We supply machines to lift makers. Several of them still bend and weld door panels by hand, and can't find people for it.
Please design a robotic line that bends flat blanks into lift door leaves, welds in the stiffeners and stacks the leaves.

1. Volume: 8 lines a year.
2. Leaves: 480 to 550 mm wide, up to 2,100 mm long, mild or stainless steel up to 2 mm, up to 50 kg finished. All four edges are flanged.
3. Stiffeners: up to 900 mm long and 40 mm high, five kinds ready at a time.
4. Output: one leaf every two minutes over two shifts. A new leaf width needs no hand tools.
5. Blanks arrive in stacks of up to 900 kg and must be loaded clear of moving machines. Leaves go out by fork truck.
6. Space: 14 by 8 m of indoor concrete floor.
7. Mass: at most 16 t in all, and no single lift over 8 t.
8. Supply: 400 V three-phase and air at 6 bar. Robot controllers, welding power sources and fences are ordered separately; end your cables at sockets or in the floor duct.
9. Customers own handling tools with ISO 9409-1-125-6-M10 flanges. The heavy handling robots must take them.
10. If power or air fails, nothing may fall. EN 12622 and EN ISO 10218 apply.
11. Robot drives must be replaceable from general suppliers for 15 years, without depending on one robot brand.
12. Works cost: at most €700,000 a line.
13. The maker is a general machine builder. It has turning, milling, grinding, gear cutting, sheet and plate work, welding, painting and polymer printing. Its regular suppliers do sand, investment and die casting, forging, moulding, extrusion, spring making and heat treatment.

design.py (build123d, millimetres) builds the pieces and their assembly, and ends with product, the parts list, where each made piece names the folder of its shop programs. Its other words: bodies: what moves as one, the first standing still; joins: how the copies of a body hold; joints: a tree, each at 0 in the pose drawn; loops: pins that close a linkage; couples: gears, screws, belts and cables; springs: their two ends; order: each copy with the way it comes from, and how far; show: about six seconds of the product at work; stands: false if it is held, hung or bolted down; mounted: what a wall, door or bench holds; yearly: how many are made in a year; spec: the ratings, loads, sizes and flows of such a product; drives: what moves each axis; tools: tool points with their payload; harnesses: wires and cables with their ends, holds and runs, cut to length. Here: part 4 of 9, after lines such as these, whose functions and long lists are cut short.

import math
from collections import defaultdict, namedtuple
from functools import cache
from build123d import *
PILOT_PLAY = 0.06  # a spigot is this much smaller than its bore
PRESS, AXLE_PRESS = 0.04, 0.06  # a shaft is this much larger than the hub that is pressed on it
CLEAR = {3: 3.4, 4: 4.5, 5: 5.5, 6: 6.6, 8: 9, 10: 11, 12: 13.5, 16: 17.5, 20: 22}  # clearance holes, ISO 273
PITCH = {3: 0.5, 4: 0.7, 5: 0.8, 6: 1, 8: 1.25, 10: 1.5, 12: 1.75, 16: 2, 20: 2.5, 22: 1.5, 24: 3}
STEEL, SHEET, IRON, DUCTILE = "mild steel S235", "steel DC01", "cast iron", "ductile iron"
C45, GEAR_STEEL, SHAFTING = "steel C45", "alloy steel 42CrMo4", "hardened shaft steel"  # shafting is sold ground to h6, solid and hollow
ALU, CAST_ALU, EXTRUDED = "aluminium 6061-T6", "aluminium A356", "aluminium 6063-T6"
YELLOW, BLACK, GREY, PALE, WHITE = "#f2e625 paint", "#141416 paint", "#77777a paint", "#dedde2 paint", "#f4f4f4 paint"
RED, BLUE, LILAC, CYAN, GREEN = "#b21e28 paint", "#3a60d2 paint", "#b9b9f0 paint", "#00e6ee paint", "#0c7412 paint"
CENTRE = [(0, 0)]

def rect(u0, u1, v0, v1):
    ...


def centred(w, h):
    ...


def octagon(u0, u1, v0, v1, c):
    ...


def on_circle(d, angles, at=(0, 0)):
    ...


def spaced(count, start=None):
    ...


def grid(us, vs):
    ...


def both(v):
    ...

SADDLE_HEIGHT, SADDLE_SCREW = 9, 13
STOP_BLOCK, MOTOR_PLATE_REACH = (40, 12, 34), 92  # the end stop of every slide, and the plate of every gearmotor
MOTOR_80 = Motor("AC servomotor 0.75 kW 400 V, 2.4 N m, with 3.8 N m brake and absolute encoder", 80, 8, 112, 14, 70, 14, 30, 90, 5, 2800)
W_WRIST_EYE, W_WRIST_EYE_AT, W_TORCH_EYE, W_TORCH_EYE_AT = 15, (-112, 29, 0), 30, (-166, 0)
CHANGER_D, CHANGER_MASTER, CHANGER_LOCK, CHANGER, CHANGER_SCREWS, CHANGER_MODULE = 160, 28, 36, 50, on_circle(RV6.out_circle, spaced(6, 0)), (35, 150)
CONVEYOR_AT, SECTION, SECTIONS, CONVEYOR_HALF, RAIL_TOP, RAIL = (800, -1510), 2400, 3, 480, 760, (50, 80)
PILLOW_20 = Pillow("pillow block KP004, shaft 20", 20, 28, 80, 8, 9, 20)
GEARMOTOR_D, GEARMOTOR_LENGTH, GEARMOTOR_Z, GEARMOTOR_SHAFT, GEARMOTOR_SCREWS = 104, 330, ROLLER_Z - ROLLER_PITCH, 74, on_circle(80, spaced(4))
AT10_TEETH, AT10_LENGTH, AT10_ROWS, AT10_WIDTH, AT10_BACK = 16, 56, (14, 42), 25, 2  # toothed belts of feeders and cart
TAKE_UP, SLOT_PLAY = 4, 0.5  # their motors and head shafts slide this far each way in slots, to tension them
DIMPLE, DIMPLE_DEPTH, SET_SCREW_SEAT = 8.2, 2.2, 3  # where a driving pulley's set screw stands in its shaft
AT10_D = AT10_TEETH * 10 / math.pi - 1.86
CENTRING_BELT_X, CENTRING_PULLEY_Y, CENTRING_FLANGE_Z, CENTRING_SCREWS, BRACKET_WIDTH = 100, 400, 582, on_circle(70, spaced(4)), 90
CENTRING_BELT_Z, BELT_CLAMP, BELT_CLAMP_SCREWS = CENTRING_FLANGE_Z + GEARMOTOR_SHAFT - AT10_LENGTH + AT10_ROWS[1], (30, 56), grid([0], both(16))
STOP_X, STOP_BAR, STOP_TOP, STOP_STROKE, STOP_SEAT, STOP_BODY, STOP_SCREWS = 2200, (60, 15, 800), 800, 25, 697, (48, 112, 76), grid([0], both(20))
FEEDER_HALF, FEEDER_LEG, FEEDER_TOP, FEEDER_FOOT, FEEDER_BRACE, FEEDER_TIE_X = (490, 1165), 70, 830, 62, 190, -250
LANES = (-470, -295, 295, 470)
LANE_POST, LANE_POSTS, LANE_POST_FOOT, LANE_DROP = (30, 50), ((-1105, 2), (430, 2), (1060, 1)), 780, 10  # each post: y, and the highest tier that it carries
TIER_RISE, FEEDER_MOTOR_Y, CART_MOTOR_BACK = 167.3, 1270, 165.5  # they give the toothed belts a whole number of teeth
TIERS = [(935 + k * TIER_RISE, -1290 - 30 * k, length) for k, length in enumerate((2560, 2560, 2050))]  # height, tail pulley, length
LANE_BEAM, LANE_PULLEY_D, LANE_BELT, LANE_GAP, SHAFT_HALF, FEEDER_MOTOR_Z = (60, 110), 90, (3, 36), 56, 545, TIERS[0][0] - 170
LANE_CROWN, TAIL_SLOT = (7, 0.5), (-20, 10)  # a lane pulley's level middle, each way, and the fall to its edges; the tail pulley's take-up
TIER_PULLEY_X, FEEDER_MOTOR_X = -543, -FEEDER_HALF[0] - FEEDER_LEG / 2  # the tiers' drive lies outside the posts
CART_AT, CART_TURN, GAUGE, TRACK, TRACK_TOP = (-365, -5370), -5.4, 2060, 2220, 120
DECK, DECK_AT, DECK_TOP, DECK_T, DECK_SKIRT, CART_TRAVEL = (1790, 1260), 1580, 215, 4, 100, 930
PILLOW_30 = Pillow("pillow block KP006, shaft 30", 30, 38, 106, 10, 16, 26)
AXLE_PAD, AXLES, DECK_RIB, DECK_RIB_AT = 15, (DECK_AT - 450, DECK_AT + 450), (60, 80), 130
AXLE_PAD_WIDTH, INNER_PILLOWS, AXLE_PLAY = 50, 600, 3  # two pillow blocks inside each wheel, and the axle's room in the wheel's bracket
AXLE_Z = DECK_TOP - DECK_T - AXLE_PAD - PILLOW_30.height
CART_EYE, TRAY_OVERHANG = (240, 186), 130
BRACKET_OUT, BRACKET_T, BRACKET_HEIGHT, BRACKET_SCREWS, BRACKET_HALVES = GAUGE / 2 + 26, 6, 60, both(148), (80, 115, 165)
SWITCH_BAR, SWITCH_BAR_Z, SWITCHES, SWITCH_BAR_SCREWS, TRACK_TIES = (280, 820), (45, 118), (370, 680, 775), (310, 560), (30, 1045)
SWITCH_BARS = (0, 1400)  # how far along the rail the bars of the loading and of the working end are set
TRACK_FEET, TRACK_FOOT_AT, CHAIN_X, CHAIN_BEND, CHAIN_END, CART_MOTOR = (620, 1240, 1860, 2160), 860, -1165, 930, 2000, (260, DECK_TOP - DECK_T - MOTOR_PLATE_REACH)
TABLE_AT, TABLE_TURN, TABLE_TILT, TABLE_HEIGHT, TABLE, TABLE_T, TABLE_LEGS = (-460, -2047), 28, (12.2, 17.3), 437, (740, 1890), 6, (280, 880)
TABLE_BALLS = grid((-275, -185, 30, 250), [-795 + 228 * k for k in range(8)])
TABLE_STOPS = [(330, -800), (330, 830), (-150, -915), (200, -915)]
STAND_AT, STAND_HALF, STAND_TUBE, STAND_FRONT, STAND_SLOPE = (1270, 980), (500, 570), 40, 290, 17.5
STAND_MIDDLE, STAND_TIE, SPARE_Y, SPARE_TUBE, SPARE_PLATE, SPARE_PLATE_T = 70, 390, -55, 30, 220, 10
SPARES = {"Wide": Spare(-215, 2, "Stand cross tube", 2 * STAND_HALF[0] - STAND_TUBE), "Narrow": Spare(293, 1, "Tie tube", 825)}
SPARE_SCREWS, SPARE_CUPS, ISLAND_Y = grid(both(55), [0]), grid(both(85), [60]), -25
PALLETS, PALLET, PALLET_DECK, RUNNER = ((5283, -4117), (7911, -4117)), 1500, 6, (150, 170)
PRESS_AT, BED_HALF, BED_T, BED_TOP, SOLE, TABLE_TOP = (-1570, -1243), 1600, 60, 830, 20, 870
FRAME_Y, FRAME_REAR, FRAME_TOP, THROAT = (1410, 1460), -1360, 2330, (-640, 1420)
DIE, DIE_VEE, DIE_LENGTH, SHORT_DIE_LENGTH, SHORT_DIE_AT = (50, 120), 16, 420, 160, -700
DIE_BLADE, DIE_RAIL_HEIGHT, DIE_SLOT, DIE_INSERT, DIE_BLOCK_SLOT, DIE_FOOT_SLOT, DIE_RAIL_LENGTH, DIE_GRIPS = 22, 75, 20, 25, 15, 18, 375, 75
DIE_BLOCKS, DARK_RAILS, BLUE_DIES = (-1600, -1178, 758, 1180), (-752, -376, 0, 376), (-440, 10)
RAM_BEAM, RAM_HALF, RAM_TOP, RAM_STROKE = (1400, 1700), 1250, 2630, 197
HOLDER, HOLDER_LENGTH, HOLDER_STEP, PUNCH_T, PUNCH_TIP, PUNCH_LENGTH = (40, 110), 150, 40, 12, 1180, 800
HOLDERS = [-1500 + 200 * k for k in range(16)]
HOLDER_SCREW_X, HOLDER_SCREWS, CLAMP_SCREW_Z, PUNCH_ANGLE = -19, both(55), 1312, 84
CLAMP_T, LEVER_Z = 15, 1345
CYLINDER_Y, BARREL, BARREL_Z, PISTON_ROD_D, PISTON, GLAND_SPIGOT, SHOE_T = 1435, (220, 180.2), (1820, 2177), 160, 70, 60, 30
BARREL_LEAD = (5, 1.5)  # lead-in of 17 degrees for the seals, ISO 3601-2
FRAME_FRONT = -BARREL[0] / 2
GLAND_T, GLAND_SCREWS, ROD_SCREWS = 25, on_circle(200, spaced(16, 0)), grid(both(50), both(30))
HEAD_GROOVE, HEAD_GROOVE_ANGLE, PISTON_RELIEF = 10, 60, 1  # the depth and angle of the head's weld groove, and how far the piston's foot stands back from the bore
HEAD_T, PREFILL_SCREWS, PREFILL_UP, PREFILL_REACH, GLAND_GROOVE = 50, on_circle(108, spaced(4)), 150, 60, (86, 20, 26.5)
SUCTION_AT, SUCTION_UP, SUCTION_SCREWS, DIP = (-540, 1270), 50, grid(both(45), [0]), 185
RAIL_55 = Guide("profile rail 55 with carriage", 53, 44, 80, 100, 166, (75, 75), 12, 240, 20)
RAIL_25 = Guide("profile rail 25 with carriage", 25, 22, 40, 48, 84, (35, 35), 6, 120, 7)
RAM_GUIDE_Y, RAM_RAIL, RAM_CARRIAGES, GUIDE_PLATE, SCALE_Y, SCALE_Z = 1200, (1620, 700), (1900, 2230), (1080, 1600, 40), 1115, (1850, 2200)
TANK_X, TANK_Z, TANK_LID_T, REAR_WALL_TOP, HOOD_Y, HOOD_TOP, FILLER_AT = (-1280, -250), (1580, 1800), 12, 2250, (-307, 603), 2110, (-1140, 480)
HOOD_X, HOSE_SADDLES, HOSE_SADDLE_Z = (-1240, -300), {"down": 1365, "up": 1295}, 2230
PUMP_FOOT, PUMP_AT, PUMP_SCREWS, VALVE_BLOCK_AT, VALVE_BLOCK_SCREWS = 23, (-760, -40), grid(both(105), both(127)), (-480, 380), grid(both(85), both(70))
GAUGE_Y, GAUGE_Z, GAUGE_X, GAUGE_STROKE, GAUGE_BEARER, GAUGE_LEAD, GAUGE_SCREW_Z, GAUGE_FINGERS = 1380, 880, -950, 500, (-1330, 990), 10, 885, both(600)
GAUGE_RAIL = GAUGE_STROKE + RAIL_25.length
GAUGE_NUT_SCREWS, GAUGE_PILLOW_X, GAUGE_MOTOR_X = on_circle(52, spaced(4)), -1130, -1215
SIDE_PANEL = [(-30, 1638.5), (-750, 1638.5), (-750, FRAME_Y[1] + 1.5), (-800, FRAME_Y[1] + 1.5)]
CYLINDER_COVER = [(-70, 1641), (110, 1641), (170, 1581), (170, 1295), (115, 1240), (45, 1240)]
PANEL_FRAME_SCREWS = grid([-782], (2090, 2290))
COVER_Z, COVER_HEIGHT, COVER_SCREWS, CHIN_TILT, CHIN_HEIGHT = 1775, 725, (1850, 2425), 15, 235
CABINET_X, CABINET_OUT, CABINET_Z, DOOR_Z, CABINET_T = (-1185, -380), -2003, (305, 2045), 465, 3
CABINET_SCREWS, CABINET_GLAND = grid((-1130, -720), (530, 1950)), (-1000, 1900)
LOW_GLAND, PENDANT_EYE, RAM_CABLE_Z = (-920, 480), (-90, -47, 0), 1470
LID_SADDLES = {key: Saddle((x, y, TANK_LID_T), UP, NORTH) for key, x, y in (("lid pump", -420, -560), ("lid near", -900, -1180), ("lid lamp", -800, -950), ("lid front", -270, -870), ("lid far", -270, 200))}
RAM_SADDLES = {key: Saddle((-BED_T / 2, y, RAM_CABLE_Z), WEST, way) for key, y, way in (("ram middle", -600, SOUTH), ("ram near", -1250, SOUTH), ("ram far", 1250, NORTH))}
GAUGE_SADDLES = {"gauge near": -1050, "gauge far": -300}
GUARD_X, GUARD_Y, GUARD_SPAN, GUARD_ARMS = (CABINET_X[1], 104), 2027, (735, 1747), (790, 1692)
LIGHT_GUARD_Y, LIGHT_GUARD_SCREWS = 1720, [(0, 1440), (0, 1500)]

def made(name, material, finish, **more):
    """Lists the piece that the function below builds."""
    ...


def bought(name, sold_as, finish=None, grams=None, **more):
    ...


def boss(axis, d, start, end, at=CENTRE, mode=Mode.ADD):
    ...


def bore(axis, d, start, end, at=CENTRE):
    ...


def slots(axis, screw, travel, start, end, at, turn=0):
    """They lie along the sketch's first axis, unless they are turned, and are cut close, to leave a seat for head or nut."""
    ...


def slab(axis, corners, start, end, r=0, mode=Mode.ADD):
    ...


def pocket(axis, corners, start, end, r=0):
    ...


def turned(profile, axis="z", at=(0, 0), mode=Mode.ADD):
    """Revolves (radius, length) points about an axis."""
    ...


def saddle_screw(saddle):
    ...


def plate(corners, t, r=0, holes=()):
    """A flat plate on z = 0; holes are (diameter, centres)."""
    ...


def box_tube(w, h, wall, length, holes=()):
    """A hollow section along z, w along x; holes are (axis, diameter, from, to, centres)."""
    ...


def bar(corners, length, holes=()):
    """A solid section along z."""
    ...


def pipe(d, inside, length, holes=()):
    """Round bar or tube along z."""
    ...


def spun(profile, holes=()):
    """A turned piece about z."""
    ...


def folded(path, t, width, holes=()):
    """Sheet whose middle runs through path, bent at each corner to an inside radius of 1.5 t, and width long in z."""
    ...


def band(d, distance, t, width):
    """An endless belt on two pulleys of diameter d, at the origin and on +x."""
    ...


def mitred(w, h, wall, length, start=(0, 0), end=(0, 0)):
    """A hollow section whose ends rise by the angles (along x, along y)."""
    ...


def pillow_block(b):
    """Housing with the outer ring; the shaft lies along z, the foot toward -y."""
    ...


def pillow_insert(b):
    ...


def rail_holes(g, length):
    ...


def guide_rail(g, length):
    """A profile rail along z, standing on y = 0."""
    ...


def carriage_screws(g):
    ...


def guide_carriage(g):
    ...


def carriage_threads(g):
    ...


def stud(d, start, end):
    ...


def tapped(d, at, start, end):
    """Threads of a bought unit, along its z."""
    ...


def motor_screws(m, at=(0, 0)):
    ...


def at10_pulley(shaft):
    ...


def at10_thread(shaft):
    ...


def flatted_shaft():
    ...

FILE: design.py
@made("Pulley bracket", STEEL, GREY)
def make_pulley_bracket():
    """Hangs from the inside of a conveyor rail, for the centring motor or its idler; x runs across the conveyor from the pulley's axis."""
    wall, middle = CONVEYOR_HALF - RAIL[0] / 2 - CENTRING_PULLEY_Y - 3, (0, BRACKET_WIDTH / 2)
    angle = folded([(-45, 3), (wall, 3), (wall, RAIL_TOP - 20 - CENTRING_FLANGE_Z)], 6, BRACKET_WIDTH, [("y", 30, 0, 6, [middle])])
    with BuildPart() as p:
        add(angle)
        slots("y", 6, 2 * TAKE_UP, 0, 6, around(middle, CENTRING_SCREWS))
    return p.part


CENTRING_MOTOR = "servo gearmotor 230 V 0.1 kW with brake, encoder and its cable, 32 to 1, 9 N m, 94 rpm"


@bought("Centring motor", CENTRING_MOTOR, "black plastic", 2900, threads=tapped(6, CENTRING_SCREWS, 0, -12))
def make_centring_motor():
    with BuildPart() as p:
        boss("z", 80, -75, 0)
        slab("z", octagon(-30, 30, -30, 30, 6), -170, -75)
        boss("z", 16, -182, -170)  # cable gland
        bore("z", PILLOW_20.shaft + 0.1, -60, 0)
        bore("z", 6, -12, 0, CENTRING_SCREWS)
    return p.part


@bought("Centring motor shaft", CENTRING_MOTOR, "steel", 300)
def make_centring_motor_shaft():
    return flatted_shaft()


TOOTHED_IDLER = "toothed idler AT10, 16 teeth, with ball bearings on a flanged stud"
IDLER_FOOT = CENTRING_BELT_Z - CENTRING_FLANGE_Z - 6 - 16


@bought("Idler stud", TOOTHED_IDLER, "zinc steel", 620, threads=tapped(6, CENTRING_SCREWS, 0, 11))
def make_idler_stud():
    z = IDLER_FOOT
    return spun([(0, 0), (41, 0), (41, 11), (14, 11), (14, z - 0.1), (8, z - 0.1), (8, z + 32.1), (13, z + 32.1), (13, z + 36), (0, z + 36)], [("z", 6, 0, 11, CENTRING_SCREWS)])


@bought("Toothed idler", TOOTHED_IDLER, "blackened steel", 330)
def make_toothed_idler():
    with BuildPart() as p:
        boss("z", AT10_D, IDLER_FOOT, IDLER_FOOT + 32)
        bore("z", 4.6, IDLER_FOOT, IDLER_FOOT + 32, on_circle(AT10_D - 0.6, spaced(AT10_TEETH)))
        bore("z", 16.08, IDLER_FOOT, IDLER_FOOT + 32)
    return p.part


@bought("Centring belt", "timing belt AT10, 25 wide, 1760 long, polyurethane", "#10b820 plastic", 280, material="TPU")
def make_centring_belt():
    return band(AT10_D, 2 * CENTRING_PULLEY_Y, AT10_BACK, AT10_WIDTH)


STOP_CYLINDER = "guided air cylinder 32 x 25 with 24 V valve and reed switches, 480 N at 6 bar"
STOP_RODS, STOP_PLATE_TOP = grid([0], both(40)), STOP_TOP - STOP_BAR[1] - STOP_SEAT


@bought("Stop cylinder", STOP_CYLINDER, "blackened steel", 1500, threads=tapped(8, STOP_SCREWS, 0, 20))
def make_stop_cylinder():
    w, length, h = STOP_BODY
    with BuildPart() as p:
        slab("z", centred(w, length), 0, h, 3)
        slab("z", rect(-14, 14, length / 2, length / 2 + 30), 25, h - 6, 2)  # valve
        bore("z", 20.1, 4, h, STOP_RODS)
        bore("z", 16.1, 24, h)
        bore("z", 8, 0, 20, STOP_SCREWS)
    return p.part


@bought("Stop cylinder plate", STOP_CYLINDER, "steel", 900, threads=tapped(8, STOP_SCREWS, STOP_PLATE_TOP, STOP_PLATE_TOP - 12))
def make_stop_cylinder_plate():
    with BuildPart() as p:
        slab("z", centred(STOP_BODY[0] - 4, STOP_BODY[1] - 2), STOP_PLATE_TOP - 12, STOP_PLATE_TOP, 3)
        boss("z", 20, 4.1, STOP_PLATE_TOP - 12, STOP_RODS)
        boss("z", 16, 24.1, STOP_PLATE_TOP - 12)
        bore("z", 8, STOP_PLATE_TOP - 12, STOP_PLATE_TOP, STOP_SCREWS)
    return p.part


@made("Stop bar", ALU, WHITE)
def make_stop_bar():
    w, h, length = STOP_BAR
    spots = around((0, length / 2), STOP_SCREWS)
    return bar(rect(-w / 2, w / 2, 0, h), length, [("y", CLEAR[8], 0, h, spots)])


# ---------------------------------------------------------------- feeders
@bought("Levelling foot", "levelling foot M16 x 60, base 90, 800 kg", "zinc steel", 420, threads=stud(16, 35, 95))
def make_levelling_foot():
    return spun([(0, 0), (45, 0), (45, 8), (14, 24), (14, 35), (8, 35), (8, 95), (0, 95)])


@made("Feeder foot plate", STEEL, "#8a88a0 paint")
def make_feeder_foot_plate():
    return plate(centred(FEEDER_LEG + 10, FEEDER_LEG + 10), 15, 6, [(16, CENTRE)])


@made("Feeder leg", STEEL, "#8a88a0 paint")
def make_feeder_leg():
    return box_tube(FEEDER_LEG, FEEDER_LEG, 3, FEEDER_TOP - FEEDER_FOOT - 15)


@made("Feeder side tube", STEEL, "#c8cce0 paint")
def make_feeder_side_tube():
    return box_tube(50, 50, 3, 2 * FEEDER_HALF[1] - FEEDER_LEG)


@made("Feeder end tube", STEEL, "#c8cce0 paint")
def make_feeder_end_tube():
    half = FEEDER_HALF[0] - FEEDER_LEG / 2
    return box_tube(50, 50, 3, 2 * half, [("y", 5, 22, 25, [(0, half + FEEDER_TIE_X - SADDLE_SCREW)])])


def lane_post(tier):
    return box_tube(*LANE_POST, 3, round(TIERS[tier][0] + 25 - LANE_POST_FOOT))


@made("Tall lane post", STEEL, BLACK)
def make_tall_lane_post():
    return lane_post(2)


@made("Short lane post", STEEL, BLACK)
def make_short_lane_post():
    return lane_post(1)


@made("Lane pad", STEEL, BLACK)
def make_lane_pad():
    """Stands between a post and an outer lane, or lies on edge under an inner one."""
    return bar(centred(FEEDER_HALF[0] + 25 - LANES[3] - LANE_BEAM[0] / 2, 40), 70)


@made("Lane tie", STEEL, BLACK)
def make_lane_tie():
    return box_tube(60, 60, 3, LANES[1] - LANES[0] - LANE_BEAM[0])


@made("Long lane beam", STEEL, BLACK)
def make_long_lane_beam():
    """The belt slides on its top and returns inside it."""
    return box_tube(*LANE_BEAM, 2, TIERS[0][2] - 2 * LANE_GAP)


@made("Short lane beam", STEEL, BLACK)
def make_short_lane_beam():
    return box_tube(*LANE_BEAM, 2, TIERS[2][2] - 2 * LANE_GAP)


@made("Tail plate", STEEL, BLACK)
def make_tail_plate():
    """The tail pulley is drawn back in its slot until the belt is taut."""
    back, ahead = TAIL_SLOT
    with BuildPart() as p:
        slab("z", [(back - 28, -28, 26), (LANE_GAP + 60, -28), (LANE_GAP + 60, 28), (back - 28, 28, 26)], 0, 8)
        slots("z", 12, ahead - back, 0, 8, [((back + ahead) / 2, 0)])
    return p.part


@made("Head plate", STEEL, BLACK)
def make_head_plate():
    with BuildPart() as p:
        slab("z", rect(0, 40, -LANE_GAP - 85, 56), 0, 8, 3)
        slots("z", PILLOW_20.screw, 2 * TAKE_UP, 0, 8, grid([22], both(PILLOW_20.bolts / 2)), 90)
    return p.part


@made("Part stop", STEEL, BLACK)
def make_part_stop():
    """Lies beside a lane, over the head shaft: its edge carries a stiffener just under the belt's level, and its hook, on x = 0, stops it."""
    top = LANE_PULLEY_D / 2 + LANE_BELT[0] - 1
    return plate([(-250, 14), (15, 14), (15, top + 25), (0, top + 25), (0, top), (-220, top), (-250, top - 8)], 4, 2)


IDLER, IDLER_STUD = "crowned belt idler 90 x 38 with ball bearings on an M12 stud", 22


def crown(middle):
    """A lane pulley's rim, as (radius, length) from one edge to the other."""
    r, (level, fall) = LANE_PULLEY_D / 2, LANE_CROWN
    return [(r - fall, middle - 19), (r, middle - level), (r, middle + level), (r - fall, middle + 19)]


@bought("Tail pulley stud", IDLER, "zinc steel", 170, threads=stud(12, 0, -IDLER_STUD))
def make_tail_pulley_stud():
    return spun([(0, -IDLER_STUD), (6, -IDLER_STUD), (6, 0), (14, 0), (14, 0.9), (10, 0.9), (10, 39.1), (18, 39.1), (18, 43), (0, 43)])


@bought("Tail pulley", IDLER, "black plastic", 380)
def make_tail_pulley():
    return spun([(10.04, 1), *crown(20), (10.04, 39)])


@made("Head pulley", ALU, "black anodised aluminium")
def make_head_pulley():
    hole, r = (PILLOW_20.shaft + PILOT_PLAY) / 2, LANE_PULLEY_D / 2
    return spun([(hole + 0.5, -19), *crown(0), (hole + 0.5, 19), (hole, 18.5), (hole, -18.5)], [("x", 8, 0, r)])


def dimpled(d, length, axis, side, z):
    """A shaft along z, spotted with a drill of 118 degrees for a set screw."""
    rim, tip = d / 2 - DIMPLE_DEPTH, d / 2 - DIMPLE_DEPTH - 0.3 * DIMPLE
    with BuildPart() as p:
        boss("z", d, 0, length)
        turned([(0, side * tip), (DIMPLE / 2, side * rim), (DIMPLE / 2, side * d), (0, side * d)], axis, (0, z), Mode.SUBTRACT)
    return p.part


@made("Head shaft", C45, "steel")
def make_head_shaft():
    return dimpled(PILLOW_20.shaft, SHAFT_HALF - TIER_PULLEY_X + AT10_LENGTH, "x", 1, AT10_LENGTH / 2)


@bought("Long lane belt", "polyurethane conveyor belt 36 x 5400", "#10e820 plastic", 700, material="TPU")
def make_long_lane_belt():
    return band(LANE_PULLEY_D, TIERS[0][2], *LANE_BELT)


@bought("Short lane belt", "polyurethane conveyor belt 36 x 4380", "#10e820 plastic", 570, material="TPU")
def make_short_lane_belt():
    return band(LANE_PULLEY_D, TIERS[2][2], *LANE_BELT)


def feeder_shafts():
    """(y, z) of the gearmotor and of the three head shafts."""
    return [(FEEDER_MOTOR_Y, FEEDER_MOTOR_Z), *((tail + length, z) for z, tail, length in TIERS)]


def feeder_belt(k):
    return band(AT10_D, math.dist(*feeder_shafts()[k:k + 2]), AT10_BACK, AT10_WIDTH)


@bought("Lower tier belt", "timing belt AT10, 25 wide, 500 long", "black rubber")
def make_lower_tier_belt():
    return feeder_belt(0)


@bought("Upper tier belt", "timing belt AT10, 25 wide, 1290 long", "black rubber")
def make_upper_tier_belt():
    return feeder_belt(2)


# ---------------------------------------------------------------- cart


@made("Rail foot", STEEL, PALE)
def make_rail_foot():
    return box_tube(60, 40, 3, 170, [("y", CLEAR[12], -20, 20, [(0, 20), (0, 150)])])


@made("Track tie", STEEL, "#dfe6f8 paint")
def make_track_tie():
    return bar(centred(60, 10), GAUGE - 50)


@made("Track rail", STEEL, "#a8a8ac paint")
def make_track_rail():
    return box_tube(50, TRACK_TOP - 40, 5, TRACK, [("x", 6, 20, 25, grid([0], [TRACK - along - y for along in SWITCH_BARS for y in SWITCH_BAR_SCREWS]))])


@made("Chain tray", SHEET, "#8a88a0 paint")
def make_chain_tray():
    return folded([(-45, 50), (-45, 1), (45, 1), (45, 50)], 2, TRACK, [("y", CLEAR[5], 0, 2, grid(both(15), [TRACK - TRAY_OVERHANG - 1330]))])


@made("Track lug", STEEL, PALE)
def make_track_lug():
    """Lies under the chain's tray, or stands as a stop at a rail's end."""
    return bar(centred(40, 10), -CHAIN_X - GAUGE / 2 + 20)


ENERGY_CHAIN = "energy chain 35 x 60, bend radius 50, ready filled with a motor cable and its M17 socket"


@bought("Energy chain lower run", ENERGY_CHAIN, "black plastic", 500)
def make_energy_chain_lower_run():
    spots = grid(both(15), [1330 - CHAIN_BEND])
    return bar(rect(-30, 30, 0, 35), 1350 - CHAIN_BEND, [("y", CLEAR[5], 0, 35, spots), ("y", 10, 0, 23, spots)])


@bought("Energy chain upper run", ENERGY_CHAIN, "black plastic", 1500, threads=[{"male": False, "d": 6, "pitch": 1, "from": [x, CHAIN_END - 40, 135], "to": [x, CHAIN_END - 40, 121]} for x in both(15)])
def make_energy_chain_upper_run():
    bend = CHAIN_BEND - 1
    with BuildPart() as p:
        slab("x", [(bend, 0.5), (bend - 75, 0.5, 66), (bend - 75, 135, 66), (CHAIN_END, 135), (CHAIN_END, 100), (bend - 40, 100, 31), (bend - 40, 35, 31), (bend, 35)], -30, 30)
        bore("z", 6, 121, 135, grid(both(15), [CHAIN_END - 40]))
    return p.part


@made("Chain arm", STEEL, WHITE)
def make_chain_arm():
    return plate(rect(CHAIN_X - 35, -DECK[0] / 2, -45, 45), 6, 3, [(CLEAR[6], grid([CHAIN_X + x for x in both(15)], [0]))])


@made("Cart deck", STEEL, "#8c8cfa paint")
def make_cart_deck():
    h, top = DECK[1] / 2 - DECK_T / 2, DECK_TOP - DECK_T / 2
    return folded([(-h, DECK_SKIRT), (-h, top), (h, top), (h, DECK_SKIRT)], DECK_T, DECK[0] - 2 * DECK_T)


@made("Cart side", STEEL, "#8c8cfa paint")
def make_cart_side():
    h = DECK[1] / 2
    return plate([(-h, DECK_SKIRT), (h, DECK_SKIRT), (h, DECK_TOP, 10), (-h, DECK_TOP, 10)], DECK_T, holes=[(40, [(y - DECK_AT, AXLE_Z) for y in AXLES]), (W_TORCH_EYE, [CART_EYE]),
                 (CLEAR[8], [(y - DECK_AT + v, AXLE_Z) for y in AXLES for v in BRACKET_SCREWS])])


@made("Deck rib", STEEL, GREY)
def make_deck_rib():
    return box_tube(*DECK_RIB, 4, DECK[0] - 2 * DECK_T)


@made("Axle pad", STEEL, GREY)
def make_axle_pad():
    """It reaches from a rib to the bend of the deck's skirt."""
    rib, skirt = (DECK_AT + y - AXLES[1] for y in (DECK_RIB_AT + DECK_RIB[0] / 2, DECK[1] / 2 - 2.5 * DECK_T))
    return plate(rect(*both(AXLE_PAD_WIDTH / 2), rib, skirt), AXLE_PAD, 4, [(PILLOW_30.screw, grid([0], both(PILLOW_30.bolts / 2)))])


@made("Cart axle", C45, "steel")
def make_cart_axle():
    half = BRACKET_OUT + BRACKET_T
    return dimpled(PILLOW_30.shaft, 2 * half, "y", -1, half + CART_MOTOR[0] + GEARMOTOR_SHAFT - AT10_LENGTH / 2)


@made("Wheel bracket", STEEL, "#a8a8ac paint")
def make_wheel_bracket():
    """Its feet lie on y = 0."""
    (web, root, foot), out, middle = BRACKET_HALVES, BRACKET_OUT - DECK[0] / 2 + BRACKET_T / 2, BRACKET_HEIGHT / 2
    half = [(-foot, BRACKET_T / 2), (-root, BRACKET_T / 2), (-web, out)]
    return folded(half + [(-x, y) for x, y in half[::-1]], BRACKET_T, BRACKET_HEIGHT,
                  [("y", CLEAR[8], 0, BRACKET_T, grid(BRACKET_SCREWS, [middle])), ("y", PILLOW_30.shaft + 2 * AXLE_PLAY, out - BRACKET_T, out + BRACKET_T, [(0, middle)])])


@bought("Switch bar", "switch bar 540 long with three inductive switches, 24 V, range 15 mm, and their lead", "black plastic", 900)
def make_switch_bar():
    """It lies on x = 0, and its switches look up at the near side's wheel brackets."""
    low, top = SWITCH_BAR_Z
    with BuildPart() as p:
        slab("x", rect(*SWITCH_BAR, low, 95), 0, 10, 3)
        for y in SWITCHES:
            slab("x", rect(y - 25, y + 25, 75, top), 0, 28, 3)
        bore("x", CLEAR[6], 0, 10, grid(SWITCH_BAR_SCREWS, [TRACK_TOP / 2 + 20]))
    return p.part


@made("Cart wheel", C45, "steel")
def make_cart_wheel():
    r, hole = AXLE_Z - TRACK_TOP, (PILLOW_30.shaft - AXLE_PRESS) / 2
    return spun([(hole + 0.5, -56), (28, -56), (28, -36), (r + 10, -36), (r + 10, -25.5), (r, -25.5), (r, 21), (r - 1, 22), (hole + 0.5, 22), (hole, 21.5), (hole, -55.5)],
                [("x", 8, 0, 28, [(0, -46)])])


@bought("Axle pulley", "timing pulley AT10, 16 teeth, 56 long, bore 30, steel", "blackened steel", threads=at10_thread(PILLOW_30.shaft))
def make_axle_pulley():
    return at10_pulley(PILLOW_30.shaft)


@bought("Axle bearing housing", PILLOW_30.name, "blackened steel", 450)
def make_axle_bearing_housing():
    return pillow_block(PILLOW_30)


@bought("Axle bearing insert", PILLOW_30.name, "steel", 130)
def make_axle_bearing_insert():
    return pillow_insert(PILLOW_30)


@bought("Cart belt", "timing belt AT10, 50 wide, 500 long", "black rubber")
def make_cart_belt():
    return band(AT10_D, math.hypot(CART_MOTOR_BACK, AXLE_Z - CART_MOTOR[1]), AT10_BACK, 2 * AT10_WIDTH)


# ---------------------------------------------------------------- ball table
@made("Table plate", STEEL, "#fafa38 paint")
def make_table_plate():
    return plate(centred(*TABLE), TABLE_T, 5, [(8, TABLE_BALLS), (CLEAR[8], TABLE_STOPS)])


@bought("Ball unit", "ball transfer unit 25 with M8 stem, 25 kg", "blackened steel", 130, threads=stud(8, 0, -12))
def make_ball_unit():
    with BuildPart() as p:
        turned([(0, -12), (4, -12), (4, 0), (21, 0), (21, 14), (14, 24), (0, 24)])
        with Locations((0, 0, 19)):
            Sphere(12.5)
    return p.part


@made("Edge stop", STEEL, "zinc steel")
def make_edge_stop():
    return spun([(CLEAR[8] / 2, 0), (14, 0), (14, 51), (13, 52), (CLEAR[8] / 2, 52)])


@made("Table rib", STEEL, PALE)
def make_table_rib():
    return box_tube(30, 40, 2, TABLE[1] - 20)


@made("Table base side", STEEL, PALE)
def make_table_base_side():
    return box_tube(40, 40, 3, 2 * TABLE_LEGS[1] + 120, [("y", CLEAR[10], -20, 20, grid([0], (15, 2 * TABLE_LEGS[1] + 105)))])


@made("Cross arm", STEEL, PALE)
def make_cross_arm():
    """An end of the ball table's base; two more carry the press's far guard, which is screwed into them."""
    return box_tube(40, 40, 5, 2 * TABLE_LEGS[0] - 40, [("x", 5, 15, 20, [(0, GUARD_SCREW_Y - FRAME_Y[1])])])


def table_top():
    """The plate's underside, in the table's frame."""
    return Pos(0, 0, TABLE_HEIGHT - TABLE_T) * Rot(*TABLE_TILT, 0)


def table_leg(sx, sy):
    n = Plane(table_top()).z_dir
    rise = (-n.X / n.Z, -n.Y / n.Z)
    length = TABLE_HEIGHT - TABLE_T - 40 + sx * TABLE_LEGS[0] * rise[0] + sy * TABLE_LEGS[1] * rise[1]
    return mitred(30, 30, 3, round(length, 1), end=[round(math.degrees(math.atan(r)), 1) for r in rise])


@made("Table low leg", STEEL, PALE)
def make_table_low_leg():
    return table_leg(1, -1)


@made("Table front leg", STEEL, PALE)
def make_table_front_leg():
    return table_leg(-1, -1)


@made("Table rear leg", STEEL, PALE)
def make_table_rear_leg():
    return table_leg(1, 1)


@made("Table high leg", STEEL, PALE)
def make_table_high_leg():
    return table_leg(-1, 1)


# ---------------------------------------------------------------- gripper stand
STAND_RISE = math.tan(math.radians(STAND_SLOPE))
STAND_UNDER = STAND_FRONT - 40  # where the sloping rails' undersides cross the front legs
STAND_RAIL = round(2 * STAND_HALF[1] / math.cos(math.radians(STAND_SLOPE))) + 60


@made("Stand front leg", STEEL, "#a8a8ac paint")
def make_stand_front_leg():
    return mitred(STAND_TUBE, STAND_TUBE, 3, STAND_UNDER - 8, end=(0, STAND_SLOPE))


@made("Stand rear leg", STEEL, "#a8a8ac paint")
def make_stand_rear_leg():
    return mitred(STAND_TUBE, STAND_TUBE, 3, round(STAND_UNDER - 8 + 2 * STAND_HALF[1] * STAND_RISE, 1), end=(0, STAND_SLOPE))


@made("Stand rail", STEEL, "#a8a8ac paint")
def make_stand_rail():
    return box_tube(STAND_TUBE, STAND_TUBE, 3, STAND_RAIL)


@made("Stand cross tube", STEEL, "#a8a8ac paint")
def make_stand_cross_tube():
    return box_tube(30, 30, 2, 2 * STAND_HALF[0] - STAND_TUBE)


@made("Stand side tube", STEEL, "#a8a8ac paint")
def make_stand_side_tube():
    return box_tube(30, 30, 2, 2 * STAND_HALF[1] - STAND_TUBE)


STAND_CROSSES = (-STAND_RAIL / 2 + 20, 535, STAND_RAIL / 2 - 20)  # up the slope


@made("Wide rung", STEEL, PALE)
def make_wide_rung():
    return box_tube(SPARE_TUBE, SPARE_TUBE, 2, SPARES["Wide"].plates * SPARE_PLATE)


@made("Narrow rung", STEEL, PALE)
def make_narrow_rung():
    return box_tube(SPARE_TUBE, SPARE_TUBE, 2, SPARES["Narrow"].plates * SPARE_PLATE)


@made("Spare gripper plate", STEEL, WHITE)
def make_spare_gripper_plate():
    """One drilling pattern: for the changer, a valve island and two cups."""
    return plate(centred(SPARE_PLATE, SPARE_PLATE), SPARE_PLATE_T, 3, [(CLEAR[10], CHANGER_SCREWS), (6, around((0, ISLAND_Y), SPARE_SCREWS)), (12, SPARE_CUPS)])


@bought("Valve island", "vacuum valve island: ejector, check valve, four 24 V valves, vacuum switch, and through ports for air and signals", "#0f5a2a plastic", 700)
def make_valve_island():
    with BuildPart() as p:
        slab("z", centred(130, 100), 0, 8, 3)
        for y in (-36, -12, 12, 36):
            slab("z", rect(-40, 40, y - 10, y + 10), 8, 48, 2)
        bore("z", CLEAR[6], 0, 8, SPARE_SCREWS)
    return p.part


# ---------------------------------------------------------------- pallets
@made("Pallet deck", STEEL, CYAN)
def make_pallet_deck():
    return plate(rect(0, PALLET, 0, PALLET), PALLET_DECK)


@made("Pallet runner", STEEL, "#0aa0a8 paint")
def make_pallet_runner():
    return box_tube(*RUNNER, 3, PALLET - 6)


@made("Runner cap", STEEL, "#0aa0a8 paint")
def make_runner_cap():
    return plate(centred(*RUNNER), 3, 6, [(6, [(0, -70)])])


# ---------------------------------------------------------------- press brake
def on_ram(spots):
    """(y, z) of the line as holes along x in a bar that lies along y from -BED_HALF."""
    return [(z, y + BED_HALF) for y, z in spots]


@made("Side frame", "structural steel S355", GREY)
def make_side_frame():
    outline = [(FRAME_REAR, SOLE), (-BED_T / 2, SOLE), (-BED_T / 2, BED_TOP), (THROAT[0], BED_TOP, 220), (*THROAT, 220), (FRAME_FRONT, THROAT[1]), (FRAME_FRONT, FRAME_TOP), (FRAME_REAR, FRAME_TOP)]
    return plate(outline, FRAME_Y[1] - FRAME_Y[0], holes=[(100, [CABINET_GLAND, LOW_GLAND]), (12, CABINET_SCREWS), (8, PANEL_FRAME_SCREWS)])


@made("Press bed", STEEL, "#66606e paint")
def make_press_bed():
    return bar(rect(-BED_T / 2, BED_T / 2, SOLE, BED_TOP), 2 * BED_HALF)


@made("Bed sole", STEEL, PALE)
def make_bed_sole():
    return bar(rect(-BED_T / 2, 150, 0, SOLE), 2 * BED_HALF)


@made("Frame foot", STEEL, GREY)
def make_frame_foot():
    return plate(rect(-110, 110, -45, 200), SOLE, 5, [(CLEAR[20], grid(both(60), [150]))])


@made("Bed key", STEEL, "#66606e paint")
def make_bed_key():
    return bar(centred(10, 50), 260)


@made("Press table", STEEL, GREY)
def make_press_table():
    return bar(rect(-60, 50, BED_TOP, TABLE_TOP), 2 * BED_HALF)


def die_screws(length):
    return (40, length - 40)


def all_die_screws():
    return [y + v for y in DIE_BLOCKS for v in die_screws(DIE_LENGTH)] + [y + v for y in DARK_RAILS for v in die_screws(DIE_RAIL_LENGTH)]


def die_grips(length):
    """Where set screws hold the die in its slot."""
    count = int(length // DIE_GRIPS)
    return [length / 2 + DIE_GRIPS * (k - (count - 1) / 2) for k in range(count)]


@made("Die fence", STEEL, GREY)
def make_die_fence():
    rear = -DIE[0] / 2
    return bar(rect(rear - 20, rear, TABLE_TOP, TABLE_TOP + 50), 2 * BED_HALF, [("x", CLEAR[10], rear - 20, rear, on_ram((-y, TABLE_TOP + 28) for y in all_die_screws()))])


def die_holder(length, h, slot, foot_slot=0):
    """Lies along x, with its rear face toward +y."""
    w, half = DIE[0], DIE_BLADE / 2 + 0.05
    with BuildPart() as p:
        slab("x", rect(-w / 2, w / 2, 0, h), 0, length)
        pocket("x", rect(-half, half, h - slot, h), 0, length)
        if foot_slot:
            pocket("x", rect(-half, half, 0, foot_slot), 0, length)
        bore("y", 10, w / 2 - 20, w / 2, grid(die_screws(length), [28]))
        bore("y", 8, -w / 2, -half, grid(die_grips(length), [h - slot / 2]))
    return p.part


def vee_die(length, h):
    """Lies along x."""
    half, v = DIE_BLADE / 2, DIE_VEE / 2
    with BuildPart() as p:
        slab("x", [(-half, 0), (half, 0), (half, h), (v, h), (0, h - v), (-v, h), (-half, h)], 0, length)
    return p.part


BLADE_HEIGHT = DIE[1] - DIE_RAIL_HEIGHT + DIE_SLOT


@made("Die block", C45, "#d4ccdc paint")
def make_die_block():
    return die_holder(DIE_LENGTH, DIE[1] - DIE_INSERT + DIE_BLOCK_SLOT, DIE_BLOCK_SLOT, DIE_FOOT_SLOT)


@made("Die insert", GEAR_STEEL, "#6aa868 paint")
def make_die_insert():
    return vee_die(DIE_LENGTH, DIE_INSERT)


@made("Die rail", C45, "#5a5262 paint")
def make_die_rail():
    return die_holder(DIE_RAIL_LENGTH, DIE_RAIL_HEIGHT, DIE_SLOT)


@made("Blue die", GEAR_STEEL, "#14308c paint")
def make_blue_die():
    return vee_die(DIE_LENGTH, BLADE_HEIGHT)


@made("Short die", GEAR_STEEL, "blackened steel")
def make_short_die():
    return vee_die(SHORT_DIE_LENGTH, BLADE_HEIGHT)


def ram_screws(side):
    return [(side * RAM_GUIDE_Y + y, z + dz) for z in RAM_CARRIAGES for y, dz in carriage_screws(RAIL_55)]


def scale_head_screws(side):
    return [(side * SCALE_Y, SCALE_Z[1] - 60 + z) for z in both(20)]


@made("Ram beam", STEEL, RED)
def make_ram_beam():
    spots = [(HOLDER_SCREW_X, y + v + BED_HALF) for y in HOLDERS for v in HOLDER_SCREWS]
    saddles = [(z, BED_HALF - y) for _, y, z in map(saddle_screw, RAM_SADDLES.values())]
    return bar(rect(-BED_T / 2, BED_T / 2, *RAM_BEAM), 2 * BED_HALF, [("y", 10, RAM_BEAM[0], RAM_BEAM[0] + 22, spots), ("x", 5, -BED_T / 2, 10 - BED_T / 2, saddles)])


@made("Ram plate", STEEL, RED)
def make_ram_plate():
    along = lambda spots: [(z, y + RAM_HALF) for side in both(1) for y, z in spots(side)]
    return bar(rect(-BED_T / 2, BED_T / 2, RAM_BEAM[1], RAM_TOP), 2 * RAM_HALF,
               [("x", CLEAR[RAIL_55.screw], -BED_T / 2, BED_T / 2, along(ram_screws)), ("x", CLEAR[8], -BED_T / 2, BED_T / 2, along(scale_head_screws))])


@made("Ram strip", STEEL, "#5a5560 paint")
def make_ram_strip():
    return bar(centred(10, 30), 520)


@made("Rod shoe", STEEL, RED)
def make_rod_shoe():
    return plate(centred(170, 200), SHOE_T, 15, [(CLEAR[16], ROD_SCREWS)])


@made("Punch holder", C45, "#6a6a72 paint")
def make_punch_holder():
    """Lies along x, with its front face on y = 0."""
    (w, h), half = HOLDER, HOLDER_LENGTH / 2
    with BuildPart() as p:
        slab("x", [(PUNCH_T, 0), (w, 0), (w, h), (0, h), (0, HOLDER_STEP), (PUNCH_T, HOLDER_STEP)], -half, half)
        bore("z", CLEAR[10], 0, h, grid(HOLDER_SCREWS, [PUNCH_T / 2 - HOLDER_SCREW_X]))
        bore("y", 10, PUNCH_T, w, grid(both(30), [CLAMP_SCREW_Z - RAM_BEAM[0] + h]))
        bore("y", 10, 0, 20, [(0, LEVER_Z - RAM_BEAM[0] + h)])
    return p.part


@made("Punch clamp", C45, "#8c8c94 paint")
def make_punch_clamp():
    """Its lip presses on the punch, and the lever between its shoulders draws it shut."""
    half = [(72, -34), (72, 8), (58, 22), (58, 52), (24, 52), (18, 56)]
    return plate(half + [(-x, y) for x, y in half[::-1]], CLAMP_T, 3, [(CLEAR[10], [*grid(both(30), [0]), (0, LEVER_Z - CLAMP_SCREW_Z)])])


@bought("Clamp lever", "adjustable clamping lever 80 mm with an M10 x 30 stud, zinc", "zinc steel", 130, threads=stud(10, 0, -30))
def make_clamp_lever():
    with BuildPart() as p:
        turned([(0, -30), (5, -30), (5, 0), (11, 0), (11, 14), (13, 16), (13, 28), (9, 32), (0, 32)])
        slab("y", [(0, 18), (80, 24), (80, 32), (0, 29)], -6, 6, 2)
    return p.part


@made("Punch", GEAR_STEEL, "blackened steel")
def make_punch():
    """Lies along x, with its edge on y = 0."""
    h, top = PUNCH_T / 2, RAM_BEAM[0] - HOLDER[1] + HOLDER_STEP - PUNCH_TIP
    bevel = h / math.tan(math.radians(PUNCH_ANGLE / 2))
    with BuildPart() as p:
        slab("x", [(0, 0), (bevel, -h), (top, -h), (top, h), (bevel, h)], 0.5, PUNCH_LENGTH - 0.5)
        bore("z", CLEAR[10], -h, h, grid([y + v + BED_HALF for y in HOLDERS[:4] for v in both(30)], [CLAMP_SCREW_Z - PUNCH_TIP]))
    return p.part


@made("Ram cylinder barrel", "structural steel S355", GREY)
def make_ram_cylinder_barrel():
    """Seamless tube 220 x 20, honed until it cleans up, within the 180 H11 that its seal asks."""
    length = BARREL_Z[1] - BARREL_Z[0]
    outside, inside = (d / 2 for d in BARREL)
    return spun([(inside + BARREL_LEAD[1], 0), (outside, 0), (outside, length), (inside, length), (inside, BARREL_LEAD[0])],
                [("z", 10, 0, 22, GLAND_SCREWS), ("y", 16, -outside, 0, [(0, GLAND_SPIGOT + 12)])])


@made("Ram cylinder head", "structural steel S355", GREY)
def make_ram_cylinder_head():
    """Its rim is bevelled, and the groove that this leaves over the barrel's end is filled with weld."""
    r, rim, rise = BARREL[1] / 2 - 0.1, BARREL[0] / 2 - 4, HEAD_GROOVE * math.tan(math.radians(HEAD_GROOVE_ANGLE))
    return spun([(25, -30), (r - 1, -30), (r, -29), (r, 0), (rim - HEAD_GROOVE, 0), (rim, rise), (rim, HEAD_T), (25, HEAD_T)], [("z", 12, HEAD_T - 22, HEAD_T, PREFILL_SCREWS)])


@made("Ram cylinder gland", DUCTILE, GREY)
def make_ram_cylinder_gland():
    r, inside = (BARREL[1] - PILOT_PLAY) / 2, PISTON_ROD_D / 2 + 0.05
    floor, low, high = GLAND_GROOVE
    return spun([(inside, -GLAND_T), (BARREL[0] / 2 - 1, -GLAND_T), (BARREL[0] / 2 - 1, 0), (r, 0), (r, low), (floor, low), (floor, high), (r, high), (r, GLAND_SPIGOT - 1), (r - 1, GLAND_SPIGOT),
                 (inside + 5, GLAND_SPIGOT), (inside + 5, GLAND_SPIGOT - 14), (inside, GLAND_SPIGOT - 14)], [("z", CLEAR[10], -GLAND_T, 0, GLAND_SCREWS)])


PISTON_LENGTH = BARREL_Z[0] + GLAND_SPIGOT + RAM_STROKE + PISTON - RAM_BEAM[1] - SHOE_T

@made("Ram cylinder piston", C45, "chrome")
def make_ram_cylinder_piston():
    """At the bottom of the stroke its foot lands on the gland's rim, round the rod seal; the foot is relieved, so that the return port stays open."""
    rod, r, top = PISTON_ROD_D / 2, BARREL[1] / 2 - 0.05, PISTON_LENGTH
    return spun([(0, 0), (rod - 2, 0), (rod, 2), (rod, top - PISTON), (r - PISTON_RELIEF, top - PISTON), (r - PISTON_RELIEF, top - 48), (r, top - 48), (r, top - 42), (r - 7, top - 42), (r - 7, top - 28),
                 (r, top - 28), (r, top - 2), (r - 2, top), (0, top)], [("z", 16, 0, 32, ROD_SCREWS)])


@bought("Piston seal", "hydraulic piston seal 180 x 166 x 14, polyurethane", "black rubber", 60, material="TPU")
def make_piston_seal():
    """Drawn free: the bore squeezes it by 12%."""
    return pipe(BARREL[1] + 2, BARREL[1] - 14.1, 14)


@bought("Gland O-ring", "ORING 172x5", "black rubber", material="rubber NBR")
def make_gland_o_ring():
    with BuildPart() as p:
        Torus(GLAND_GROOVE[0] + 2.5, 2.5)
    return p.part


@bought("Prefill valve", "prefill valve NG50, open at rest and shut by its pressure inlet", "#141416 paint", 7500)
def make_prefill_valve():
    with BuildPart() as p:
        turned([(0, 0), (68, 0), (68, 16), (42, 16), (42, PREFILL_UP + 40), (0, PREFILL_UP + 40)])
        boss("x", 56, -PREFILL_REACH, 0, [(0, PREFILL_UP)])
        boss("y", 24, -50, 50, [(0, 30)])  # an inlet on each side; the outer one is plugged
        bore("z", CLEAR[12], 0, 16, PREFILL_SCREWS)
    return p.part


@bought("Suction flange", "tank flange DN50 with dip pipe, sieve and gasket", "zinc steel", 1100)
def make_suction_flange():
    return spun([(25, -DIP), (28, -DIP), (28, 0), (56, 0), (56, 8), (31, 8), (31, SUCTION_UP), (0, SUCTION_UP), (0, SUCTION_UP - 1), (25, SUCTION_UP - 1)],
                [("z", CLEAR[8], 0, 8, SUCTION_SCREWS), ("z", 14, SUCTION_UP - 1, SUCTION_UP, on_circle(32, spaced(6)))])


@bought("Filler neck", "filler neck with strainer and breather cap", "black plastic", 600)
def make_filler_neck():
    top = HOOD_TOP - TANK_Z[1] - TANK_LID_T
    return spun([(26, -40), (28, -40), (28, 0), (56, 0), (56, 8), (30, 8), (30, top), (45, top), (45, top + 30), (0, top + 30), (0, top), (26, top)], [("z", CLEAR[8], 0, 8, SUCTION_SCREWS)])


@bought("Rod seal", "hydraulic rod seal 160 x 170 x 13, polyurethane", "black rubber", 40, material="TPU")
def make_rod_seal():
    """Drawn free: the rod squeezes it by 12%."""
    return pipe(PISTON_ROD_D + 10.1, PISTON_ROD_D - 1.4, 13)


@made("Guide plate", STEEL, GREY)
def make_guide_plate():
    rail = grid([RAM_GUIDE_Y], [RAM_RAIL[0] + z for z in rail_holes(RAIL_55, RAM_RAIL[1])])
    return plate(rect(GUIDE_PLATE[0], FRAME_Y[0], GUIDE_PLATE[1], FRAME_TOP), GUIDE_PLATE[2], holes=[(RAIL_55.screw, rail), (6, grid([SCALE_Y], (SCALE_Z[0] - 10, SCALE_Z[1] + 10))),
                                                                                             (5, grid(HOSE_SADDLES.values(), [HOSE_SADDLE_Z - SADDLE_SCREW]))])


@bought("Ram rail", RAIL_55.name, "steel", 10500)
def make_ram_rail():
    return guide_rail(RAIL_55, RAM_RAIL[1])


@bought("Ram carriage", RAIL_55.name, "steel", 4200, threads=carriage_threads(RAIL_55))
def make_ram_carriage():
    return guide_carriage(RAIL_55)


SCALE = "sealed linear scale 270 mm, 5 micron, 5 V"


@bought("Scale housing", SCALE, "aluminium", 600)
def make_scale_housing():
    length = SCALE_Z[1] - SCALE_Z[0]
    with BuildPart() as p:
        slab("x", [(0, -20), (8, -20), (8, 0), (40, 0), (40, length), (8, length), (8, length + 20), (0, length + 20)], -12, 12)
        bore("y", CLEAR[6], 0, 8, [(0, -10), (0, length + 10)])
    return p.part


@bought("Scale head", SCALE, "black plastic", 120, threads=[{"male": False, "d": 8, "pitch": PITCH[8], "from": [0, RAIL_55.height, z], "to": [0, RAIL_55.height - 14, z]} for z in both(20)])
def make_scale_head():
    with BuildPart() as p:
        slab("z", rect(-12, 12, 40.5, RAIL_55.height), -32, 32)
        bore("y", 8, RAIL_55.height - 14, RAIL_55.height, grid([0], both(20)))
    return p.part


@made("Oil tank", STEEL, GREY)
def make_oil_tank():
    (x0, x1), (z0, z1) = TANK_X, TANK_Z
    return folded([(x0, z1), (x0, z0), (x1, z0), (x1, z1)], 5, 2 * FRAME_Y[0])


def around(centre, spots):
    return [(centre[0] + u, centre[1] + v) for u, v in spots]


def tank_flanges():
    return [*grid([SUCTION_AT[0]], both(SUCTION_AT[1])), FILLER_AT]


@made("Tank lid", STEEL, GREY)
def make_tank_lid():
    return plate(rect(TANK_X[0] - 10, TANK_X[1] + 10, -FRAME_Y[0], FRAME_Y[0]), TANK_LID_T,
                 holes=[(12, around(PUMP_AT, PUMP_SCREWS)), (10, around(VALVE_BLOCK_AT, VALVE_BLOCK_SCREWS)), (6, hood_screws()), (60, [VALVE_BLOCK_AT, PUMP_AT, *tank_flanges()]),
                        (8, [spot for uv in tank_flanges() for spot in around(uv, SUCTION_SCREWS)]), (5, [saddle_screw(saddle)[:2] for saddle in LID_SADDLES.values()])])


def hood_screws():
    return grid((TANK_X[0] + 120, TANK_X[1] - 120), (HOOD_Y[0] - 24, HOOD_Y[1] + 24))


@made("Rear wall", STEEL, "#66606e paint")
def make_rear_wall():
    return plate(rect(-FRAME_Y[0], FRAME_Y[0], TANK_Z[1] + TANK_LID_T, REAR_WALL_TOP), 5)


@made("Rear beam", STEEL, BLACK)
def make_rear_beam():
    return box_tube(50, 50, 4, 2 * FRAME_Y[0])


HOOD_LENGTH = HOOD_X[1] - HOOD_X[0]


@made("Pump hood", STEEL, GREY)
def make_pump_hood():
    (y0, y1), foot = HOOD_Y, TANK_Z[1] + TANK_LID_T + 1.5
    along = lambda spots: [(y, x - HOOD_X[0]) for x, y in spots]
    return folded([(y0 - 40, foot), (y0, foot), (y0, HOOD_TOP - 1.5), (y1, HOOD_TOP - 1.5), (y1, foot), (y1 + 40, foot)], 3, HOOD_LENGTH,
                  [("y", CLEAR[6], foot - 2, foot + 2, along(hood_screws())), ("y", 130, HOOD_TOP - 4, HOOD_TOP + 1, along([FILLER_AT]))])


@made("Filler collar", STEEL, "#4a4a4e paint")
def make_filler_collar():
    return pipe(150, 140, 45)


# Oil: 1,000 kN take 196 bar; 28 l/min bend at 9 mm/s, and both stages lift the ram at 140 mm/s. It falls at 200 mm/s by its weight, through the prefill valves.
@bought("Pump unit", "two-stage gear pump 28 l/min at 250 bar and 63 l/min at 40 bar, with suction pipe and motor 400 V 11 kW", "#2a4a8a paint", 98000)
def make_pump_unit():
    with BuildPart() as p:
        slab("z", centred(260, 300), 0, PUMP_FOOT, 10)
        slab("z", centred(200, 150), PUMP_FOOT, 50)
        turned([(0, -330), (120, -330, 30), (120, 150), (95, 170), (95, 230), (60, 230), (60, 340), (0, 340)], "x", (0, 150))
        boss("z", 48, -DIP, 0)
        bore("z", CLEAR[12], 0, PUMP_FOOT, PUMP_SCREWS)
    return p.part


@bought("Valve block", "press brake valve block, two proportional valves 24 V, holding and relief valves, filter and return pipe", "steel", 32000)
def make_valve_block():
    with BuildPart() as p:
        slab("z", centred(200, 170), 0, 15, 4)
        slab("z", centred(140, 170), 15, 150)
        for x in both(36):
            slab("z", rect(x - 24, x + 24, -85, 85), 150, 215, 6)
        boss("z", 42, -DIP, 0)
        bore("z", CLEAR[10], 0, 15, VALVE_BLOCK_SCREWS)
    return p.part


# backgauge
def gauge_rail_start():
    return GAUGE_X - RAIL_25.length / 2


@made("Gauge bearer", STEEL, GREY)
def make_gauge_bearer():
    spots = grid([0], [gauge_rail_start() - GAUGE_BEARER[0] + z for z in rail_holes(RAIL_25, GAUGE_RAIL)])
    return box_tube(60, 100, 6, GAUGE_BEARER[1], [("y", RAIL_25.screw, 44, 50, spots)])


@made("Gauge cross tube", STEEL, GREY)
def make_gauge_cross_tube():
    return box_tube(80, 60, 4, 2 * GAUGE_Y - 60, [("y", 5, 26, 30, [(0, GAUGE_Y - 30 - y + SADDLE_SCREW) for y in GAUGE_SADDLES.values()])])


@made("Stop block", STEEL, GREY)
def make_stop_block():
    return bar(centred(*STOP_BLOCK[:2]), STOP_BLOCK[2])


@made("Gauge shelf", STEEL, GREY)
def make_gauge_shelf():
    return plate(rect(GAUGE_BEARER[0], GAUGE_PILLOW_X + 25, -70, 70), 12, 4, [(PILLOW_20.screw, grid([GAUGE_PILLOW_X], both(PILLOW_20.bolts / 2)))])


GAUGE_SHELF_TOP = GAUGE_SCREW_Z - 48


@made("Gauge motor plate", STEEL, GREY)
def make_gauge_motor_plate():
    return plate(rect(-55, 55, GAUGE_SHELF_TOP - GAUGE_SCREW_Z, 55), 10, holes=[(MOTOR_80.pilot + 0.3, CENTRE), (MOTOR_80.screw, motor_screws(MOTOR_80))])


@made("Gauge bearing pad", STEEL, GREY)
def make_gauge_bearing_pad():
    return bar(rect(-15, 15, 0, GAUGE_SCREW_Z - PILLOW_20.height - GAUGE_SHELF_TOP), 110, [("y", CLEAR[PILLOW_20.screw], 0, 20, grid([0], [55 + v for v in both(PILLOW_20.bolts / 2)]))])


@made("Gauge coupling", C45, "blackened steel")
def make_gauge_coupling():
    small, large = (MOTOR_80.shaft + PILOT_PLAY) / 2, (PILLOW_20.shaft + PILOT_PLAY) / 2
    return spun([(small, 0), (22, 0), (22, 45), (large, 45), (large, 20), (small, 20)], [("x", 8, 0, 22, grid([0], (9, 33)))])


BALL_SCREW = "ball screw 20 x 10 with flanged nut"


@bought("Gauge screw", BALL_SCREW, "steel", 1900)
def make_gauge_screw():
    return pipe(PILLOW_20.shaft, 0, GAUGE_X + GAUGE_STROKE + 50 - GAUGE_MOTOR_X - 34)


@bought("Gauge nut", BALL_SCREW, "steel", 420)
def make_gauge_nut():
    r = PILLOW_20.shaft / 2 + 0.05
    return spun([(r, -10), (32, -10), (32, 0), (18, 0), (18, 44), (r, 44)], [("z", CLEAR[6], -10, 0, GAUGE_NUT_SCREWS)])


@made("Gauge nut plate", STEEL, GREY)
def make_gauge_nut_plate():
    return plate(rect(-40, 40, -40, GAUGE_Z + RAIL_25.height + 10 - GAUGE_SCREW_Z), 12, holes=[(36.5, CENTRE), (6, GAUGE_NUT_SCREWS)])


@bought("Gauge rail", RAIL_25.name, "steel", 1900)
def make_gauge_rail():
    return guide_rail(RAIL_25, GAUGE_RAIL)


@bought("Gauge carriage", RAIL_25.name, "steel", 510, threads=carriage_threads(RAIL_25))
def make_gauge_carriage():
    return guide_carriage(RAIL_25)


@made("Gauge shoe", STEEL, GREY)
def make_gauge_shoe():
    return plate(rect(-40, 40, -130, 26), 10, 4, [(CLEAR[RAIL_25.screw], carriage_screws(RAIL_25))])


@made("Gauge beam", STEEL, GREY)
def make_gauge_beam():
    half = GAUGE_Y - 40
    return box_tube(80, 60, 8, 2 * half, [("y", 8, 22, 30, grid(both(20), [half + y for y in GAUGE_FINGERS]))])


@made("Gauge finger", C45, "blackened steel")
def make_gauge_finger():
    return plate([(-40, -30), (250, -30), (440, -15), (440, 15), (250, 30), (-40, 30)], 15, 3, [(CLEAR[8], grid(both(20), [0]))])


# covers
def sided(path, side):
    return [(x, side * y) for x, y in path]


def side_panel(side):
    lifted = lambda spots: [(x, z - COVER_Z) for x, z in spots]
    with BuildPart() as p:
        add(folded(sided(SIDE_PANEL, side), 3, COVER_HEIGHT))
        bore("y", CLEAR[8], side * (FRAME_Y[1] - 1), side * (FRAME_Y[1] + 4), lifted(PANEL_FRAME_SCREWS))
        bore("y", CLEAR[5], side * 1636, side * 1641, lifted(grid([-50], COVER_SCREWS)))
        if side < 0:  # clears the cabinet
            pocket("y", rect(FRAME_REAR, CABINET_X[1] + 5, -10, CABINET_Z[1] + 5 - COVER_Z), -1700, -FRAME_Y[0])
    return p.part


@made("Left side panel", STEEL, GREY)
def make_left_side_panel():
    return side_panel(-1)


@made("Right side panel", STEEL, GREY)
def make_right_side_panel():
    return side_panel(1)


@made("Cylinder cover", SHEET, RED)
def make_cylinder_cover():
    return folded(CYLINDER_COVER, 2, COVER_HEIGHT, [("y", CLEAR[5], 1639, 1643, grid([-50], [z - COVER_Z for z in COVER_SCREWS]))])


CHIN = [(-55, 190), (0, 135), (0, -135), (-55, -190)]


@made("Cover chin", SHEET, RED)
def make_cover_chin():
    return folded(CHIN, 2, CHIN_HEIGHT)


GUARD = [(GUARD_X[1], GUARD_Y), (GUARD_X[0] + 1.5, GUARD_Y), (GUARD_X[0] + 1.5, GUARD_Y - 90)]
GUARD_SCREW_Y = GUARD_Y - 70


@made("Side guard", STEEL, BLUE)
def make_side_guard():
    height = GUARD_SPAN[1] - GUARD_SPAN[0]
    with BuildPart() as p:
        add(folded(GUARD, 3, height, [("x", CLEAR[5], GUARD_X[0] - 1, GUARD_X[0] + 4, grid([GUARD_SCREW_Y], [z - GUARD_SPAN[0] for z in GUARD_ARMS]))]))
        slab("y", [(GUARD_X[0] - 9, 0), (GUARD_X[1], 0, 40), (GUARD_X[1], height, 40), (GUARD_X[0] - 9, height)], GUARD_Y - 99, GUARD_Y + 9, mode=Mode.INTERSECT)
    return p.part


@made("Light guard arm", STEEL, PALE)
def make_light_guard_arm():
    return plate(rect(BED_HALF, LIGHT_GUARD_Y + 40, 1410, 1530), 12, holes=[(8, around((LIGHT_GUARD_Y, 0), LIGHT_GUARD_SCREWS))])


@bought("Light guard", "laser guard for press brakes on its slide, 24 V", "#d8d2dc plastic", 3800)
def make_light_guard():
    with BuildPart() as p:
        slab("z", rect(-45, 45, 1060, 1560), 0, 25, 6)
        slab("z", rect(-70, 70, 1120, 1230), 25, 110, 8)
        bore("z", CLEAR[8], 0, 25, LIGHT_GUARD_SCREWS)
    return p.part


# cabinet
CABINET_PLAN = [(CABINET_X[0] + CABINET_T, -FRAME_Y[1] - CABINET_T / 2), (CABINET_X[1] - CABINET_T / 2, -FRAME_Y[1] - CABINET_T / 2), (CABINET_X[1] - CABINET_T / 2, CABINET_OUT)]
DOOR_Y = CABINET_OUT - 24
